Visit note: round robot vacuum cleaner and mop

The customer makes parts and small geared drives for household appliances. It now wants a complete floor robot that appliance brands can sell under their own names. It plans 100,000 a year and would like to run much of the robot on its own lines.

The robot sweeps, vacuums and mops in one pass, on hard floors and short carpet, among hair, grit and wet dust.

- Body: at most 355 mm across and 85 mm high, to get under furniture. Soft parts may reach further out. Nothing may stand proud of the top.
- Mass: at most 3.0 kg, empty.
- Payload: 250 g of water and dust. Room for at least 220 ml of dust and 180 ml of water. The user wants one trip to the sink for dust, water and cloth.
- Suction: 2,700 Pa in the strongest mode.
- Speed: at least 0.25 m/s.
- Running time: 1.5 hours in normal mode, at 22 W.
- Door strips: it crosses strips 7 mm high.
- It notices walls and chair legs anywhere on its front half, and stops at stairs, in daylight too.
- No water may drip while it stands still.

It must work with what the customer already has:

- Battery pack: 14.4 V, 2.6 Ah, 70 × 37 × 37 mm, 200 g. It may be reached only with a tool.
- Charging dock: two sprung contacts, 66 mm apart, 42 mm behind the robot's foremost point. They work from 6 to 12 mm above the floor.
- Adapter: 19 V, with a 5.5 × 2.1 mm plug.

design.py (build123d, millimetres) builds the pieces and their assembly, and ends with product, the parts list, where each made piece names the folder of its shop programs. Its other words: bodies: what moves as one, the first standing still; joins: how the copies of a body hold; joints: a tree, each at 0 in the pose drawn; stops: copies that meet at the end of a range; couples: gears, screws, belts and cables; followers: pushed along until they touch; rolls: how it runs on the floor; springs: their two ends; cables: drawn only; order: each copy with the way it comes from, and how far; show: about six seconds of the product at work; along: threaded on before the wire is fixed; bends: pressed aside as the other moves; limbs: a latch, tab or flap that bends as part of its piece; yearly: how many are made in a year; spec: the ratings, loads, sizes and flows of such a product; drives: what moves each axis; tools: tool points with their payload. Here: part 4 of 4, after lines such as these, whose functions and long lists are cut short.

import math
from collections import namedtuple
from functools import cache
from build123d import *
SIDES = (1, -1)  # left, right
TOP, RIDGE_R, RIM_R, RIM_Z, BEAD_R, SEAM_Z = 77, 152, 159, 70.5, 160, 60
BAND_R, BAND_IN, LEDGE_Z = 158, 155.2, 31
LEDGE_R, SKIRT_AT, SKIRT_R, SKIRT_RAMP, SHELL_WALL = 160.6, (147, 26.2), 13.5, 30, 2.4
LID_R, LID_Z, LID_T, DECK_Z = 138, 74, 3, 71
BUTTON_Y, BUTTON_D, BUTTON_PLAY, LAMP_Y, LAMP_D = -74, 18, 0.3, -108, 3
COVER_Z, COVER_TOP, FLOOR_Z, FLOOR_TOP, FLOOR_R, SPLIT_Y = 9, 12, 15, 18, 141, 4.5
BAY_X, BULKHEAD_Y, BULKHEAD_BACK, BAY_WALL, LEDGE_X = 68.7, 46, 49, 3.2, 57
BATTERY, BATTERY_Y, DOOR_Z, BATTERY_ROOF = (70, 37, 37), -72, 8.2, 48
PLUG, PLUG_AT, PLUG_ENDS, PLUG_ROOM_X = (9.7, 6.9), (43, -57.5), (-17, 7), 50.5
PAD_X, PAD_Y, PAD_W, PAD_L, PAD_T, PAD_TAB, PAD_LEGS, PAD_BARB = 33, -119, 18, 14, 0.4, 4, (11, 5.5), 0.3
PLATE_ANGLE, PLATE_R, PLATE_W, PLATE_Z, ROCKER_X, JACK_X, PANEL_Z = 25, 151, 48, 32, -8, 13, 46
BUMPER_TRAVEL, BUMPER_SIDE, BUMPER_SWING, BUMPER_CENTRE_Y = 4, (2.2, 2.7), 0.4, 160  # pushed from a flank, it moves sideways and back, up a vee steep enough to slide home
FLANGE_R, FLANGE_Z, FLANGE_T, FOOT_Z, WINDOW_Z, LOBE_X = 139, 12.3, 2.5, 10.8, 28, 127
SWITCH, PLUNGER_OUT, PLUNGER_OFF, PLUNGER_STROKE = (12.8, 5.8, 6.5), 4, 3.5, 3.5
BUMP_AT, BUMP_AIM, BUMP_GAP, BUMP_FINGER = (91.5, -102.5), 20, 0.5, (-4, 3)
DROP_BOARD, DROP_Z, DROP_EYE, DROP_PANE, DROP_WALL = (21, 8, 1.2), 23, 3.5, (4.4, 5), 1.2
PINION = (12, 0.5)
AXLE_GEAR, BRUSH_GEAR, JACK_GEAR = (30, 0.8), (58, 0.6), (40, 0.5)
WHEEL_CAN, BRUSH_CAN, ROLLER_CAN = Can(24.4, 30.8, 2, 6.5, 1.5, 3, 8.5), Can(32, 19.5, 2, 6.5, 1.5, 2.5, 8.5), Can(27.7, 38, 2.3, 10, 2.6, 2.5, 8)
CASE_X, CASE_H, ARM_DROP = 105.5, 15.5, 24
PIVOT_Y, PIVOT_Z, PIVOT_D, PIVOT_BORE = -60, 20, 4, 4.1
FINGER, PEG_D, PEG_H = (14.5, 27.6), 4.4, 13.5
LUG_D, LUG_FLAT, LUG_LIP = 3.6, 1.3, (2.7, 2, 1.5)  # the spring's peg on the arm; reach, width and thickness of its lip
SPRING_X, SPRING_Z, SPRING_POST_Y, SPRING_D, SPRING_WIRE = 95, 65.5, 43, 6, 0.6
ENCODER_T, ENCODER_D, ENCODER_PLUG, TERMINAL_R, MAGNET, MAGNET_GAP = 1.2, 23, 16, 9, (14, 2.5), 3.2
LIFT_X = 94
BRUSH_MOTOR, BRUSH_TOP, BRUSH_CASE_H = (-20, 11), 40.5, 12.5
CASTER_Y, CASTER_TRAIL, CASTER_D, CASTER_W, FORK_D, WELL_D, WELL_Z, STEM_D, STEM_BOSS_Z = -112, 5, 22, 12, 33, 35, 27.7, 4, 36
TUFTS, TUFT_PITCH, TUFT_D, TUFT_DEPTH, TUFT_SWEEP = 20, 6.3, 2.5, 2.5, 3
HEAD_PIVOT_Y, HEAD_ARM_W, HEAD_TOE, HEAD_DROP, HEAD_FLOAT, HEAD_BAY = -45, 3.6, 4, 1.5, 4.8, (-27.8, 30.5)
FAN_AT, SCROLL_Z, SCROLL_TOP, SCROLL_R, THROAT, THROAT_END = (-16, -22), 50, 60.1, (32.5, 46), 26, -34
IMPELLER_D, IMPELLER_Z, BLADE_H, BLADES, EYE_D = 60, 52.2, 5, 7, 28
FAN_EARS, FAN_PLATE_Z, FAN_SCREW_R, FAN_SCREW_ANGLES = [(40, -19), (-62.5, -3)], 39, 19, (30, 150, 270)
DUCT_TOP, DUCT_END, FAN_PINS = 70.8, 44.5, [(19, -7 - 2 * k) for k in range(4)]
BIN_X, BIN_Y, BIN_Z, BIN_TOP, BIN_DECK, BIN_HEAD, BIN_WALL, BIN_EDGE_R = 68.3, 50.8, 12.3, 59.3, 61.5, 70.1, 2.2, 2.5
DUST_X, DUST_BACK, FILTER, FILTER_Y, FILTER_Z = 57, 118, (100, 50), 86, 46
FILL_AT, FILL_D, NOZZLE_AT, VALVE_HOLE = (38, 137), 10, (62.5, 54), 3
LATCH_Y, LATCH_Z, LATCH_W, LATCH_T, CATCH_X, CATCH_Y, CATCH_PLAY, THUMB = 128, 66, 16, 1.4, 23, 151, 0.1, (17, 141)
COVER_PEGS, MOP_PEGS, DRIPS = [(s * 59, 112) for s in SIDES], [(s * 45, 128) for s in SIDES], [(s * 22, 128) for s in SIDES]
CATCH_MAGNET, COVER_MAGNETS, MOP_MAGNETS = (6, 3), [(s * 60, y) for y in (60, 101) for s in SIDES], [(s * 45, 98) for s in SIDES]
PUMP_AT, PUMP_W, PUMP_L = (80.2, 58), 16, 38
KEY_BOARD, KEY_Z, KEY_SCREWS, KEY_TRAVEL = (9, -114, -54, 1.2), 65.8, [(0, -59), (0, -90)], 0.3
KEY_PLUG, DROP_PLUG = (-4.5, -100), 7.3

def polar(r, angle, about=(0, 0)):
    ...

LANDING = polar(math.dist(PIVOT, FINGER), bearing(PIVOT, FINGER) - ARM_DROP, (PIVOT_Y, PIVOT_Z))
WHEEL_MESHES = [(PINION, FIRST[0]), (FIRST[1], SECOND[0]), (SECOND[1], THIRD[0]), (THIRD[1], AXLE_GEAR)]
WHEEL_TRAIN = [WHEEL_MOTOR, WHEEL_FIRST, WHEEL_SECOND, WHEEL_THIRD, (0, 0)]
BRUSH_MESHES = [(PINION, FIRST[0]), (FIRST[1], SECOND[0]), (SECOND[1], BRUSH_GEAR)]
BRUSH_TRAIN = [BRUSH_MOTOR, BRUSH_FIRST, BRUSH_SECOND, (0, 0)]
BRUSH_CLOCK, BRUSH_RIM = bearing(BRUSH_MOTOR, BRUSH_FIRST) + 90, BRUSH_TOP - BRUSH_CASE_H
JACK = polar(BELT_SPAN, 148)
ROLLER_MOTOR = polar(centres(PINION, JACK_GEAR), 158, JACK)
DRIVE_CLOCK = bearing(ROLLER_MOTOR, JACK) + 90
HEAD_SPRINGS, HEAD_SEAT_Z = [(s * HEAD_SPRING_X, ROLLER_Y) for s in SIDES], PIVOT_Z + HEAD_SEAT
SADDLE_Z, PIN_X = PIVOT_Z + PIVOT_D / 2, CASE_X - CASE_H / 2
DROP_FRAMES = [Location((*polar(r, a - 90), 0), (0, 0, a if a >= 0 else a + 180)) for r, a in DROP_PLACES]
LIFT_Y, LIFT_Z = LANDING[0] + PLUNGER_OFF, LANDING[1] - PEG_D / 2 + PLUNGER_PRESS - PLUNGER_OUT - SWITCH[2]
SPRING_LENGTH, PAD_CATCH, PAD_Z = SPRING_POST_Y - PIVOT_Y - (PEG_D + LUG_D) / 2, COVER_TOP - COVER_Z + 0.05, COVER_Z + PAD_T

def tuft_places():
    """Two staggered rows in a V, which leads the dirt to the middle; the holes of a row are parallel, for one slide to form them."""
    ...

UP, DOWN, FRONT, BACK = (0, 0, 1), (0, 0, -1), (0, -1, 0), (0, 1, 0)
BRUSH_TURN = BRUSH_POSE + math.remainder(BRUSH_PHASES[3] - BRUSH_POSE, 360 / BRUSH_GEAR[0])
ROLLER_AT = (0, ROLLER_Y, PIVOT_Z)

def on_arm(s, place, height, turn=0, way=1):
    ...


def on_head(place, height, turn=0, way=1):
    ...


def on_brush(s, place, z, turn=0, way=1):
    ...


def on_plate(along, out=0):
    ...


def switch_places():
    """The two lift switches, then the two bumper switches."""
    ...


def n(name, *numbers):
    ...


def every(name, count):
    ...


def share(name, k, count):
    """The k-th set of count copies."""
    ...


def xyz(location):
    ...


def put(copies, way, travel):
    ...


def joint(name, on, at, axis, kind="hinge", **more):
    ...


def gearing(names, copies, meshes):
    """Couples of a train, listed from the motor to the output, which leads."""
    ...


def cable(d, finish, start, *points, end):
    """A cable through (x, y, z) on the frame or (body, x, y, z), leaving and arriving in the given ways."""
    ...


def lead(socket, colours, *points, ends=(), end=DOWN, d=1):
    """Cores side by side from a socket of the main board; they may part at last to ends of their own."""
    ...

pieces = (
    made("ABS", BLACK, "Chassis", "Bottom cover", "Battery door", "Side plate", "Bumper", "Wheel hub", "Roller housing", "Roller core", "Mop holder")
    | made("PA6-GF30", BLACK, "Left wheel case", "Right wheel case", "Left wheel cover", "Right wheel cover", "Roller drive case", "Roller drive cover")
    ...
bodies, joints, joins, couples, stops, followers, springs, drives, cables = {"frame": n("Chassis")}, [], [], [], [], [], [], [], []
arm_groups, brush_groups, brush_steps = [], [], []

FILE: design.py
for k, (s, side) in enumerate(zip(SIDES, ("left", "right")), 1):
    case, cover, tray, base = (f"{side.title()} {part}-1" for part in ("wheel case", "wheel cover", "brush case", "brush cover"))
    inward, outward, arm, wheel, brush = (-s, 0, 0), (s, 0, 0), f"{side} arm", f"{side} wheel", f"{side} brush"

    # the wheel module
    names = [f"{wheel} {part}" for part in ("rotor", "gear 1", "gear 2", "gear 3")] + [wheel]
    gears = [f"{name}-{k}" for name in ("Pinion", "First gear", "Second gear", "Third gear", "Axle gear")]
    bodies[arm] = [case, cover, *n("Wheel motor", k), *n("Encoder board", k), *n("Axle bush", k, k + 2), *share("Wheel gear pin", k, 3), *share("Wheel case screw", k, 3), *share("Wheel motor screw", k, 2)]
    bodies |= {name: [gear] for name, gear in zip(names, gears)}
    bodies[names[0]] += n("Wheel motor rotor", k) + n("Encoder magnet", k)
    bodies[wheel] += n("Axle", k) + n("Wheel hub", k) + n("Tyre", k) + n("Wheel clip", k)
    joints += [joint(arm, "frame", (s * PIN_X, PIVOT_Y, PIVOT_Z), (-1, 0, 0), range=[0, ARM_DROP], lifted=True)]
    joints += [joint(name, arm, xyz(on_arm(s, place, 8)), (1, 0, 0)) for name, place in zip(names, WHEEL_TRAIN)]
    couples += gearing(names, gears, WHEEL_MESHES)
    stops += [{"joint": arm, "at": 0, "between": [case, "Top shell-1"]}, {"joint": arm, "at": ARM_DROP, "between": [case, "Chassis-1"]}]
    springs += [{"copy": f"Wheel spring-{k}", "from": [arm, [s * SPRING_X, PIVOT_Y + LUG_D / 2, SPRING_Z]], "to": ["frame", [s * SPRING_X, SPRING_POST_Y - PEG_D / 2, SPRING_Z]]}]
    drives += [{"joint": wheel, "by": [f"Wheel motor-{k}", f"Wheel motor rotor-{k}"], "rated": 0.09, "peak": 0.3, "speed": 516, "brake": False}]
    joins += [[f"{a}-{k}", f"{b}-{k}", how] for a, b, how in (("Pinion", "Wheel motor rotor", "press"), ("Encoder magnet", "Wheel motor rotor", "press"), ("Encoder board", "Wheel motor", "solder"),
              ("Axle gear", "Axle", "press"), ("Wheel hub", "Axle", "press"), ("Tyre", "Wheel hub", "overmould"))]
    joins += [[f"Axle bush-{k}", case, "press"], [f"Axle bush-{k + 2}", cover, "press"]]
    arm_groups += [
        {"group": f"{wheel} motor", "steps": [{"put": n("Wheel motor", k) + n("Wheel motor rotor", k)}, put(n("Encoder board", k), outward, 12), put(n("Encoder magnet", k), outward, 8)]},
        {"group": f"{side} axle", "steps": [{"put": n("Axle", k)}, put([gears[4]], inward, 20)]},
        {"group": f"{side} cover", "steps": [{"put": [cover]}, put(n("Axle bush", k + 2), outward, 10)]},
        {"group": wheel, "steps": [{"put": n("Wheel hub", k)}, {"put": n("Tyre", k), "in_place": "poured"}]},  # the tyre is injected round the hub in a second mould
        {"group": arm, "steps": [
            {"put": [case]}, put(n("Axle bush", k), outward, 10), put(share("Wheel gear pin", k, 3), inward, 20), put([f"@{wheel} motor"], outward, 20), put(share("Wheel motor screw", k, 2), inward, 25),
            put([gears[0]], inward, 15), put([f"@{side} axle"], inward, 35), put([gears[3]], inward, 20), put([gears[1]], inward, 15), put([gears[2]], inward, 15),
            put([f"@{side} cover"], inward, 12), put(share("Wheel case screw", k, 3), inward, 12), put([f"@{wheel}"], outward, 45),
            {"put": n("Wheel clip", k), "path": [[0, 0, 4.2], [s * 10, 0, 0]]}, put(n("Pivot pin", k), inward, 30)]}]

    # the side brush
    names = [f"{brush} {part}" for part in ("rotor", "gear 1", "gear 2")] + [brush]
    gears = [f"Pinion-{k + 2}", f"First gear-{k + 2}", f"Second gear-{k + 2}", f"Brush gear-{k}"]
    bodies |= {name: [gear] for name, gear in zip(names, gears)}
    bodies[names[0]] += n("Brush motor rotor", k)
    bodies[brush] += n("Brush hub", k) + share("Bristle tuft", k, 3) + n("Brush screw", k) + n("Felt ring", k)
    joints += [joint(name, "frame", xyz(on_brush(s, place, BRUSH_TOP - 7)), UP) for name, place in zip(names, BRUSH_TRAIN)]
    couples += gearing(names, gears, BRUSH_MESHES)
    drives += [{"joint": brush, "by": [f"Brush motor-{k}", f"Brush motor rotor-{k}"], "rated": 0.04, "peak": 0.15, "speed": 900, "brake": False}]
    joins += [[gears[0], f"Brush motor rotor-{k}", "press"]]
    joins += [[f"Brush hub-{k}", tuft, "overmould"] for tuft in share("Bristle tuft", k, 3)]
    brush_groups += [
        {"group": f"{brush} top", "steps": [{"put": [tray]}, put(n("Brush motor", k) + n("Brush motor rotor", k), UP, 15), put(share("Brush motor screw", k, 2), DOWN, 20), put([gears[0]], DOWN, 15)]},
        {"group": f"{brush} drive", "steps": [{"put": [base]}, put(share("Brush gear pin", k, 2), UP, 20), put([gears[2]], UP, 15), put([gears[1]], UP, 15), put([gears[3]], UP, 40), put([f"@{brush} top"], UP, 20)]},
        # the tufts are laid in the mould and the hub is moulded round them
        {"group": brush, "steps": [{"put": n("Brush hub", k)}, *(put([tuft], (*polar(1, 90 + s * (BRUSH_TURN + 120 * j - 90)), 0), 15) for j, tuft in enumerate(share("Bristle tuft", k, 3)))]}]

    # the switches that tell a dropped wheel and a bump
    lift, bump = f"{side} lift switch", f"{side} bump switch"
    bodies |= {lift: n("Switch plunger", k), bump: n("Switch plunger", k + 2)}
    joints += [joint(lift, "frame", (s * LIFT_X, LANDING[0], LIFT_Z + SWITCH[2]), DOWN, "slide", range=[0, PLUNGER_STROKE]),
               joint(bump, "frame", (s * BUMP_AT[0], BUMP_AT[1], FLOOR_TOP + SWITCH[1] / 2), (*polar(1, 90 + s * BUMP_AIM), 0), "slide", range=[0, PLUNGER_STROKE])]
    followers += [{"joint": lift, "between": [f"Switch plunger-{k}", case], "toward": -1}, {"joint": bump, "between": [f"Switch plunger-{k + 2}", "Bumper-1"], "toward": -1}]

    # the leads of this side
    terminals = [xyz(on_brush(s, polar(t * TERMINAL_R, BRUSH_CLOCK + 90, BRUSH_MOTOR), BRUSH_TOP + BRUSH_CAN.length + 2.6)) for t in SIDES]
    cables += [
        *lead(wheel, "red black orange blue yellow", (s * 72, -99, 67), (s * 96, -94, 62), (s * 116, -86, 51), (arm, s * 128, -72, 38), (arm, s * 133, -64, 48), (arm, s * 137, -55, 65), (arm, s * 139, -47, 57.5)),  # a loop, for the arm to drop
        *lead(brush, "red black", (s * 61, -81, 67.5), ends=terminals),
        *lead(f"{side} lift", "blue black", (s * 60, -68, 66), (s * 82, -40, 62), (s * 88, 10, 58), (s * 91, 30, 42), (s * LIFT_X, LIFT_Y + 4, LIFT_Z + SWITCH[2])),
        *lead(f"{side} drop", "orange white black", (s * 81, -102, 64.5), (s * 108, -92, 54), (s * 121, -68, 42), xyz(DROP_FRAMES[k] * Location((DROP_PLUG, 0, DROP_Z + DROP_BOARD[2]))), d=0.8),
        *lead(f"{side} bump", "green black", (s * 80.5, -106.5, 64.5), (s * 84.5, -109, 59), (s * 79, -111, 51), (s * 72.5, -110.5, 40), (s * 72.5, -110, 28), (s * 75, -105.5, 22),
              xyz(switch_places()[k + 1] * Location((-SWITCH[0] / 2, 0, SWITCH[2] / 2))), end=(*polar(s, s * BUMP_AIM), 0))]

bodies |= {
    "caster": n("Caster fork") + n("Caster stem") + n("Caster clip") + n("Caster pin"),
    "caster roller": n("Caster roller"),
    "roller head": [*(f"{name}-1" for name in ("Roller housing", "Roller guard", "Squeegee", "Bearing cap", "Roller drive case", "Roller drive cover", "Roller motor", "Jack pin", "Roller bush", "Belt")),
                    *every("Drive case screw", 2), *every("Drive cover screw", 2), *every("Roller motor screw", 2)],
    "roller rotor": n("Roller motor rotor") + n("Roller pinion"),
    "jack gear": n("Jack gear"),
    "roller": n("Roller core") + n("Roller drive end") + n("Roller idle end") + n("Roller pulley") + every("Roller blade", 2) + every("Roller tuft", 2 * TUFTS),
    "fan": n("Fan motor rotor") + n("Impeller") + n("Impeller shroud"),
    "bumper": n("Bumper") + n("Bumper window") + n("Bumper rim") + every("Bumper screw", 6),
    "button": n("Button") + n("Key stem"),  # the stem goes down with the button, but doesn't follow it up through its play
    "container": [*(f"{name}-1" for name in ("Container", "Container top", "Filter frame", "Filter mesh", "Filter foam", "HEPA filter", "Filter cover", "Latch", "Inlet flap", "Fill plug", "Mop holder", "Mop cloth", "Filter gasket", "Air valve", "Tank vent")),
                  *every("Latch screw", 2), *every("Mop tape", 2), *every("Drip valve", 2), *every("Cover magnet", 2 * len(COVER_MAGNETS)), *every("Mop magnet", 4)]}
joints += [
    joint("caster", "frame", (0, CASTER_Y, WELL_Z), UP),
    joint("caster roller", "caster", (0, CASTER_Y + CASTER_TRAIL, CASTER_D / 2), (1, 0, 0)),
    joint("roller head", "frame", (0, HEAD_PIVOT_Y, PIVOT_Z), (1, 0, 0), range=[-HEAD_DROP, HEAD_FLOAT], lifted=True),
    joint("roller", "roller head", ROLLER_AT, (1, 0, 0)),
    joint("jack gear", "roller head", xyz(on_head(JACK, 5)), (1, 0, 0)),
    joint("roller rotor", "roller head", xyz(on_head(ROLLER_MOTOR, 0)), (1, 0, 0)),
    joint("fan", "frame", (*FAN_AT, IMPELLER_Z), UP),
    joint("bumper", "frame", (0, BUMPER_CENTRE_Y, FLANGE_Z), BACK, "turn-slide", about=list(UP), range={"slide": [0, BUMPER_TRAVEL], "turn": [-BUMPER_SWING, BUMPER_SWING]}, after={"bumper.slide": BUMPER_SIDE[1] - 0.2}),
    joint("button", "frame", (0, BUTTON_Y, LID_Z), DOWN, "slide", range=[-BUTTON_PLAY, KEY_TRAVEL], holds_by=["Key switch-1", "Key stem-1"]),
    joint("container", "frame", (0, FILTER_Y, LEDGE_Z), BACK, "slide", range=[0, 115], comes_out=True, after={"latch": 5})]
couples += [{"follows": "jack gear", "drive": "roller", "between": ["Jack gear-1", "Roller pulley-1"], "belt": "Belt-1"}, *gearing(["roller rotor", "jack gear"], ["Roller pinion-1", "Jack gear-1"], [(PINION, JACK_GEAR)])]
stops += [{"joint": "roller head", "at": at, "between": ["Roller housing-1", on]} for at, on in ((-HEAD_DROP, "Chassis-1"), (HEAD_FLOAT, "Top shell-1"))]
springs += [{"copy": f"Head spring-{k}", "from": ["roller head", [*place, HEAD_SEAT_Z]], "to": ["frame", [*place, DECK_Z]]} for k, place in enumerate(HEAD_SPRINGS, 1)]
stops += [{"joint": "bumper.slide", "at": at, "between": ["Bumper-1", "Bottom cover-1"]} for at in (0, BUMPER_TRAVEL)]
stops += [{"joint": "button", "at": -BUTTON_PLAY, "between": ["Button-1", "Lid-1"]}, {"joint": "button", "at": KEY_TRAVEL, "between": ["Key stem-1", "Key switch-1"]}]
drives += [{"joint": "roller", "by": ["Roller motor-1", "Roller motor rotor-1"], "rated": 0.05, "peak": 0.2, "speed": 6750, "brake": False},
           {"joint": "fan", "by": ["Fan motor-1", "Fan motor rotor-1"], "rated": 0.007, "peak": 0.02, "speed": 126000, "brake": False}]
joins += [[f"{a}-1", f"{b}-1", how] for a, b, how in (
    ("Lid", "Top shell", "glue"), ("Key switch", "Button board", "solder"), ("Power switch", "Side plate", "snap"), ("Battery plug", "Chassis", "snap"), ("Battery pad", "Chassis", "glue"),
    ("Air pump", "Chassis", "glue"), ("Air nozzle", "Chassis", "press"), ("Air seal", "Chassis", "snap"), ("Dirt bellows", "Chassis", "snap"), ("Bumper rim", "Bumper window", "weld"),
    ("Caster stem", "Caster fork", "press"), ("Caster pin", "Caster fork", "press"), ("Roller guard", "Roller housing", "snap"), ("Squeegee", "Roller guard", "glue"),
    ("Roller drive end", "Roller core", "press"), ("Roller idle end", "Roller core", "press"), ("Roller pinion", "Roller motor rotor", "press"), ("Roller bush", "Roller drive case", "press"),
    ("Fan cover", "Fan scroll", "weld"), ("Intake duct", "Fan cover", "weld"), ("Impeller", "Fan motor rotor", "press"), ("Impeller shroud", "Impeller", "weld"),
    ("Container top", "Container", "weld"), ("Filter gasket", "Container top", "glue"), ("Fill plug", "Container top", "press"), ("Tank vent", "Container top", "glue"), ("Air valve", "Container", "press"),
    ("Inlet flap", "Container", "glue"))]  # the flap is glued along its top edge only, and the air lifts the rest; drawn shut
for name, pairs, fixed, loose in (("Cover magnet", len(COVER_MAGNETS), "Container top-1", "Filter cover-1"), ("Mop magnet", len(MOP_MAGNETS), "Container-1", "Mop holder-1")):
    joins += [join for one, other in zip(share(name, 1, pairs), share(name, 2, pairs)) for join in ([one, fixed, "glue"], [other, loose, "glue"], [other, one, "magnet"])]
joins += [[copy, to, how] for name, count, to, how in (
    ("Charging pad", 2, "Chassis-1", "snap"), ("Drop sensor window", 6, "Bottom cover-1", "glue"), ("Drop sensor board", 3, "Chassis-1", "glue"), ("Microswitch", 4, "Chassis-1", "press"),
    ("Roller blade", 2, "Roller core-1", "glue"), ("Roller tuft", 2 * TUFTS, "Roller core-1", "press"),
    ("Drip valve", 2, "Container-1", "press"), ("Mop tape", 2, "Mop holder-1", "glue"),
    ("Mop tape", 2, "Mop cloth-1", "sew")) for copy in every(name, count)]  # the tape's hooks hold the cloth, which peels off for washing

LEFT, RIGHT, PLATE_OUT = (1, 0, 0), (-1, 0, 0), (*polar(1, PLATE_ANGLE), 0)
PLATE_IN = [-v for v in PLATE_OUT]
order = [
    *arm_groups, *brush_groups,
    {"group": "roller", "steps": [{"put": n("Roller core")}, put(n("Roller drive end"), LEFT, 10), put(n("Roller idle end"), RIGHT, 10), put(n("Roller blade", 1), UP, 10), put(n("Roller blade", 2), DOWN, 10),
                                  *(put(n("Roller tuft", k), place.z_dir, 8) for k, place in enumerate(tuft_places(), 1)), put(n("Bearing cap"), RIGHT, 10)]},
    {"group": "roller drive", "steps": [{"put": n("Roller drive case")}, put(n("Roller bush"), LEFT, 20), put(n("Jack pin"), LEFT, 20), put(n("Roller motor") + n("Roller motor rotor"), RIGHT, 15),
                                        put(every("Roller motor screw", 2), LEFT, 20), put(n("Roller pinion"), LEFT, 15), put(n("Jack gear"), LEFT, 15), put(n("Roller pulley"), LEFT, 25), put(n("Belt"), LEFT, 12),
                                        put(n("Roller drive cover"), LEFT, 10), put(every("Drive cover screw", 2), LEFT, 12)]},
    {"group": "guard", "steps": [{"put": n("Roller guard")}, put(n("Squeegee"), DOWN, 10)]},
    {"group": "roller head", "steps": [{"put": n("Roller housing")}, put(["@roller"], DOWN, 45), put(["@roller drive"], LEFT, 60), put(every("Drive case screw", 2), LEFT, 20), put(["@guard"], DOWN, 25)]},
    {"group": "impeller", "steps": [{"put": n("Impeller")}, put(n("Impeller shroud"), UP, 10)]},
    {"group": "fan", "steps": [{"put": n("Fan scroll")}, put(n("Fan motor") + n("Fan motor rotor"), DOWN, 25), put(every("Fan motor screw", 3), DOWN, 12), put(["@impeller"], UP, 15), put(n("Fan cover"), UP, 10), put(n("Intake duct"), UP, 10)]},
    {"group": "caster", "steps": [{"put": n("Caster fork")}, put(n("Caster stem"), DOWN, 40), put(n("Caster roller"), DOWN, 20), put(n("Caster pin"), LEFT, 30)]},
    {"group": "side plate", "steps": [{"put": n("Side plate")}, put(n("Power switch") + n("Charging jack"), PLATE_OUT, 25), put(n("Jack nut"), PLATE_IN, 15)]},
    {"group": "bumper", "steps": [{"put": n("Bumper")}, put(n("Bumper window"), UP, 10), put(every("Bumper screw", 6), UP, 40), put(n("Bumper rim"), UP, 10)]},
    {"group": "button board", "steps": [{"put": n("Button board")}, put(n("Key switch") + n("Key stem"), UP, 8)]},
    {"group": "top", "steps": [{"put": n("Top shell")}, put(["@button board"], DOWN, 20), put(every("Button board screw", 2), DOWN, 15), put(n("Button") + n("Light guide"), UP, 12), put(n("Lid"), UP, 10)]},
    {"group": "bottom", "steps": [{"put": n("Bottom cover")}, put(every("Drop sensor window", 6), UP, 25)]},
    {"group": "mop", "steps": [{"put": n("Mop holder")}, put(n("Mop magnet", 3, 4), UP, 8), put(every("Mop tape", 2), DOWN, 5), put(n("Mop cloth"), DOWN, 5)]},
    {"group": "filter cover", "steps": [{"put": n("Filter cover")}, put(share("Cover magnet", 2, len(COVER_MAGNETS)), DOWN, 10)]},
    {"group": "container", "steps": [{"put": n("Container")}, put(n("Mop magnet", 1, 2), DOWN, 8), put(every("Drip valve", 2), UP, 60), put(n("Air valve"), FRONT, 10), put(n("Inlet flap"), UP, 45),
                                     put(n("Container top"), UP, 10), put(share("Cover magnet", 1, len(COVER_MAGNETS)) + n("Filter gasket"), UP, 12), put(n("Latch"), UP, 10), put(every("Latch screw", 2), UP, 12), put(n("Fill plug") + n("Tank vent"), UP, 15),
                                     put(n("Filter frame"), UP, 30), put(n("Filter mesh"), UP, 30), put(n("Filter foam"), UP, 30), put(n("HEPA filter"), UP, 25), put(["@filter cover"], UP, 12), put(["@mop"], DOWN, 12)]},
    {"put": n("Chassis")},
    put(every("Drop sensor board", 3) + n("Air pump"), UP, 60),
    *[put(n("Microswitch", k) + n("Switch plunger", k), UP, 60) for k in range(1, 5)],
    put(["@side plate"], UP, 45), put(n("Battery plug") + n("Battery pad") + every("Charging pad", 2), DOWN, 50),
    put(n("Air nozzle") + n("Air seal"), BACK, 130),
    put(["@caster"], DOWN, 30), put(n("Caster clip"), RIGHT, 10),
    put(["@left arm"], UP, 75), put(["@right arm"], UP, 75), put(["@roller head"], UP, 75),
    *[{"put": n("Pivot cap", k), "path": [[0, 0, lift], [0, -forward, 0], [0, 0, 50]]} for k, lift, forward in ((1, 0.3, 10), (2, 0.3, 10), (3, 4.5, 5), (4, 4.5, 5))], put(n("Pivot cap", 5, 6), UP, 50),
    put(every("Cap screw", 6), UP, 60), put(n("Dirt bellows"), BACK, 130), put(every("Wheel spring", 2), UP, 12), put(every("Head spring", 2), UP, 30),
    put(["@left brush drive"], UP, 70), put(["@right brush drive"], UP, 70), put(every("Brush case screw", 4), UP, 60),
    put(n("Exhaust duct"), UP, 60), put(n("Duct screw"), UP, 35), put(["@fan"], UP, 40), put(every("Fan screw", 2), UP, 35),
    put(n("Bumper spring"), UP, 40), put(n("Leaf screw"), UP, 40), put(n("Main board"), UP, 20), put(every("Board screw", 4), UP, 25),
    put(["@top"], UP, 30), put(every("Shell screw", 6), DOWN, 70), put(["@bumper"], FRONT, 160),
    put(["@bottom"], DOWN, 35), put(every("Cover screw", 8), DOWN, 25), put(n("Battery"), DOWN, 50), put(n("Battery door"), DOWN, 20), put(every("Door screw", 2), DOWN, 25),
    put(every("Felt ring", 2), DOWN, 15), put(["@left brush"], DOWN, 15), put(["@right brush"], DOWN, 15), put(every("Brush screw", 2), DOWN, 15),
    put(["@container"], BACK, 120)]

# Supply rails
#   VBAT, 14.4 V 3.2 A, 5.7 A at a jam: battery > its plug > "battery" lead > fuse on the main board > "switch" lead and rocker, which cuts every drive; 18 AWG on JST VH, 7 A
#   +3V3, 0.6 A: step-down converter on the main board, fed by VIN, for controller, gyroscope, Wi-Fi, encoders and sensors
#   VIN, 19 V 0.8 A: "jack" lead or the two "pads" leads, or else VBAT > diodes > converter, and charger MAX1873T, which holds 0.6 A and 16.8 V by itself, whatever the rocker and the battery's state > fuse > battery
# Loads and inputs
#   wheel motors, 0.3 A each, limited to 0.6 A: two DRV8870 bridges, "wheel" leads, which bring back the Hall encoders
#   brush motors 0.15 A each behind resettable fuses, roller motor 0.7 A, 2.8 A at a jam, over a shunt and on JST XH, air pump 0.1 A, chopped to 12 V and pulsed for the water rate: low-side switches, "brush", "roller" and "pump" leads
#   fan, 1.4 A: its own driver; the "fan" lead has VBAT, ground, speed command and speed signal
#   drop sensors, whose emitters are pulsed so that daylight is taken off, lift and bump switches, button and lamp: controller pins, "drop", "lift", "bump" and "key" leads
#   sockets of one series and pin count have one pin-out, so that a lead in a wrong socket does no harm
ROLLER_TERMINALS = [("roller head", *xyz(on_head(polar(s * TERMINAL_R, DRIVE_CLOCK - 90, ROLLER_MOTOR), -ROLLER_CAN.length - 2.6))) for s in SIDES]
cables += [
    *lead("battery", "red white black", (20, -53, 63), (27, -45, 67.5), (39, -49, 67), (*PLUG_AT, BATTERY_ROOF + PLUG_ENDS[1]), d=1.8),
    *[cable(1.8, f"{colour} plastic", DOWN, (PLUG_AT[0] + 3 * k, PLUG_AT[1], BATTERY_ROOF + PLUG_ENDS[0]), (44, -63, 20 - 2 * k), (46, -73, 26 - 2 * k), (BATTERY[0] / 2, BATTERY_Y, 38 - 2 * k), end=RIGHT)
      for k, colour in enumerate(("red", "white", "black"), -1)],
    *lead("fan", "red black blue yellow", (38, -60, 68), (33, -48, 55), (28, -33, 43), ends=[(FAN_AT[0] + x + 1.5, FAN_AT[1] + y, FAN_PLATE_Z + 1.1) for x, y in FAN_PINS], end=RIGHT, d=1.2),
    *lead("roller", "red black", (50, -56, 62.5), (36, -42, 60), (29, -32, 52), ends=ROLLER_TERMINALS, end=DOWN, d=1.4),
    *lead("switch", "red red", (31, -53, 63), (46, -40, 63.5), (72, 0, 64), (84, 40, 59), (97, 53, 57), (113, 49, 48), ends=[xyz(on_plate(ROCKER_X + s * 3.5, -17)) for s in SIDES], end=PLATE_OUT, d=1.8),
    *lead("jack", "red black", (43, -71, 67.5), (56, -50, 66), (76, 0, 60), (80, 44, 56), (92, 62, 54), (108, 65, 47), ends=[xyz(on_plate(JACK_X + s * 2, -13)) for s in SIDES], end=PLATE_OUT, d=1.4),
    *lead("pump", "orange black", (47, -70, 68), (50, -48, 68), (66, 0, 66), (77, 44, 62), (79, 80, 52), (PUMP_AT[0], PUMP_AT[1] + PUMP_L - 2, FLOOR_TOP + PUMP_W - 0.5)),
    *lead("key", "yellow white black", (-43, -107, 67), (-45, -80, 66), (-42, -52, 66), (-32, -47, 66), (-25, -60, 66), (-24, -90, 65), (-17, -100, 64.5), (KEY_PLUG[0] - 2.5, KEY_PLUG[1], KEY_Z - 0.8), end=LEFT, d=0.8),  # a loop, for the top shell to be lifted off
    *lead("nose drop", "orange white black", xyz(DROP_FRAMES[0] * Location((DROP_PLUG, 0, DROP_Z + DROP_BOARD[2]))), d=0.8),
    *lead("pads", "red", (34, -124, 46), (41, -119, 36), (30, -116, 28), (PAD_X - PAD_W / 2, PAD_Y, PAD_Z + PAD_LEGS[0]), d=1.4),
    *lead("pads", "black", (22, -117, 46), (0, -108, 44), (-20, -115, 38), (PAD_W / 2 - PAD_X, PAD_Y, PAD_Z + PAD_LEGS[0]), d=1.4),
    cable(4, "clear silicone", FRONT, (PUMP_AT[0], PUMP_AT[1] - 5, FLOOR_TOP + PUMP_W / 2), (82, 40, 34), (81, 31, 48), (70, 27, 56), (NOZZLE_AT[0], BULKHEAD_BACK - 8.4, NOZZLE_AT[1]), end=BACK)]

# The side brushes sweep inward, and the roller throws the dirt back against the squeegee.
SWEEP = {"left brush": -1080, "right brush": 1080, "roller": 3600, "fan": 14400}
product = {
    "name": "Robot vacuum cleaner and mop",
    "yearly": 100000,
    "pieces": pieces, "bodies": bodies, "joins": joins, "joints": joints, "stops": stops, "couples": couples, "followers": followers, "springs": springs,
    "bends": [["Bumper spring-1", "Bumper window-1"], ["Dirt bellows-1", "Roller housing-1"], ["Dirt bellows-1", "Container-1"], ["Air seal-1", "Container top-1"], ["Air seal-1", "Filter cover-1"]],
    "limbs": [{"name": "latch", "of": "Latch-1", "box": [[-CATCH_X - 5, LATCH_Y + 4, LATCH_Z - 1], [CATCH_X + 5, BEAD_R, TOP + 1]], "at": [0, LATCH_Y + 4, LATCH_Z + LATCH_T / 2], "axis": [-1, 0, 0], "range": [0, 5]}],
    "rolls": {"along": list(FRONT), "wheels": [["left wheel", "Tyre-1"], ["right wheel", "Tyre-2"], ["caster roller", "Caster roller-1"]]},
    "drives": drives,
    "tools": [{"on": "Container-1", "at": [0, FILTER_Y, BIN_Z + SHELL_WALL], "payload_kg": 0.25}],
    "cables": cables, "order": order,
    "show": [{"move": {"button": KEY_TRAVEL}, "seconds": 0.3}, {"move": {"button": 0}, "light": True, "seconds": 0.3},
             {"move": {"roll": 450, **SWEEP}, "seconds": 3, "steady": True}, {"move": {"bumper.slide": BUMPER_TRAVEL, "roller head": HEAD_FLOAT / 2}, "seconds": 0.3},
             {"move": {"bumper.slide": 0, "roller head": 0, "caster": 180}, "seconds": 0.5},
             {"move": {"roll": 250, **{name: turn * 1.5 for name, turn in SWEEP.items()}}, "seconds": 1.6, "steady": True},
             {"move": {"latch": 5}, "seconds": 0.4}, {"move": {"container": 90}, "seconds": 1.2}, {"move": {"container": 0}, "seconds": 1.2}, {"move": {"latch": 0}, "seconds": 0.3}],
    "spec": {"size": [None, None, TOP], "grams": 2700, "volts": 14.4, "watts": 22, "run_hours": 1.5,
             "flows": [{"of": "air", "bar": 0.027, "in": [10, FILTER_Y, BIN_DECK + 3], "out": [-58, -122, 35], "bore": 3},
                       {"of": "water", "bar": 0.02, "in": [FILL_AT[0], FILL_AT[1], 50], "out": [*DRIPS[0], BIN_Z - 3], "bore": 0.8}]}}
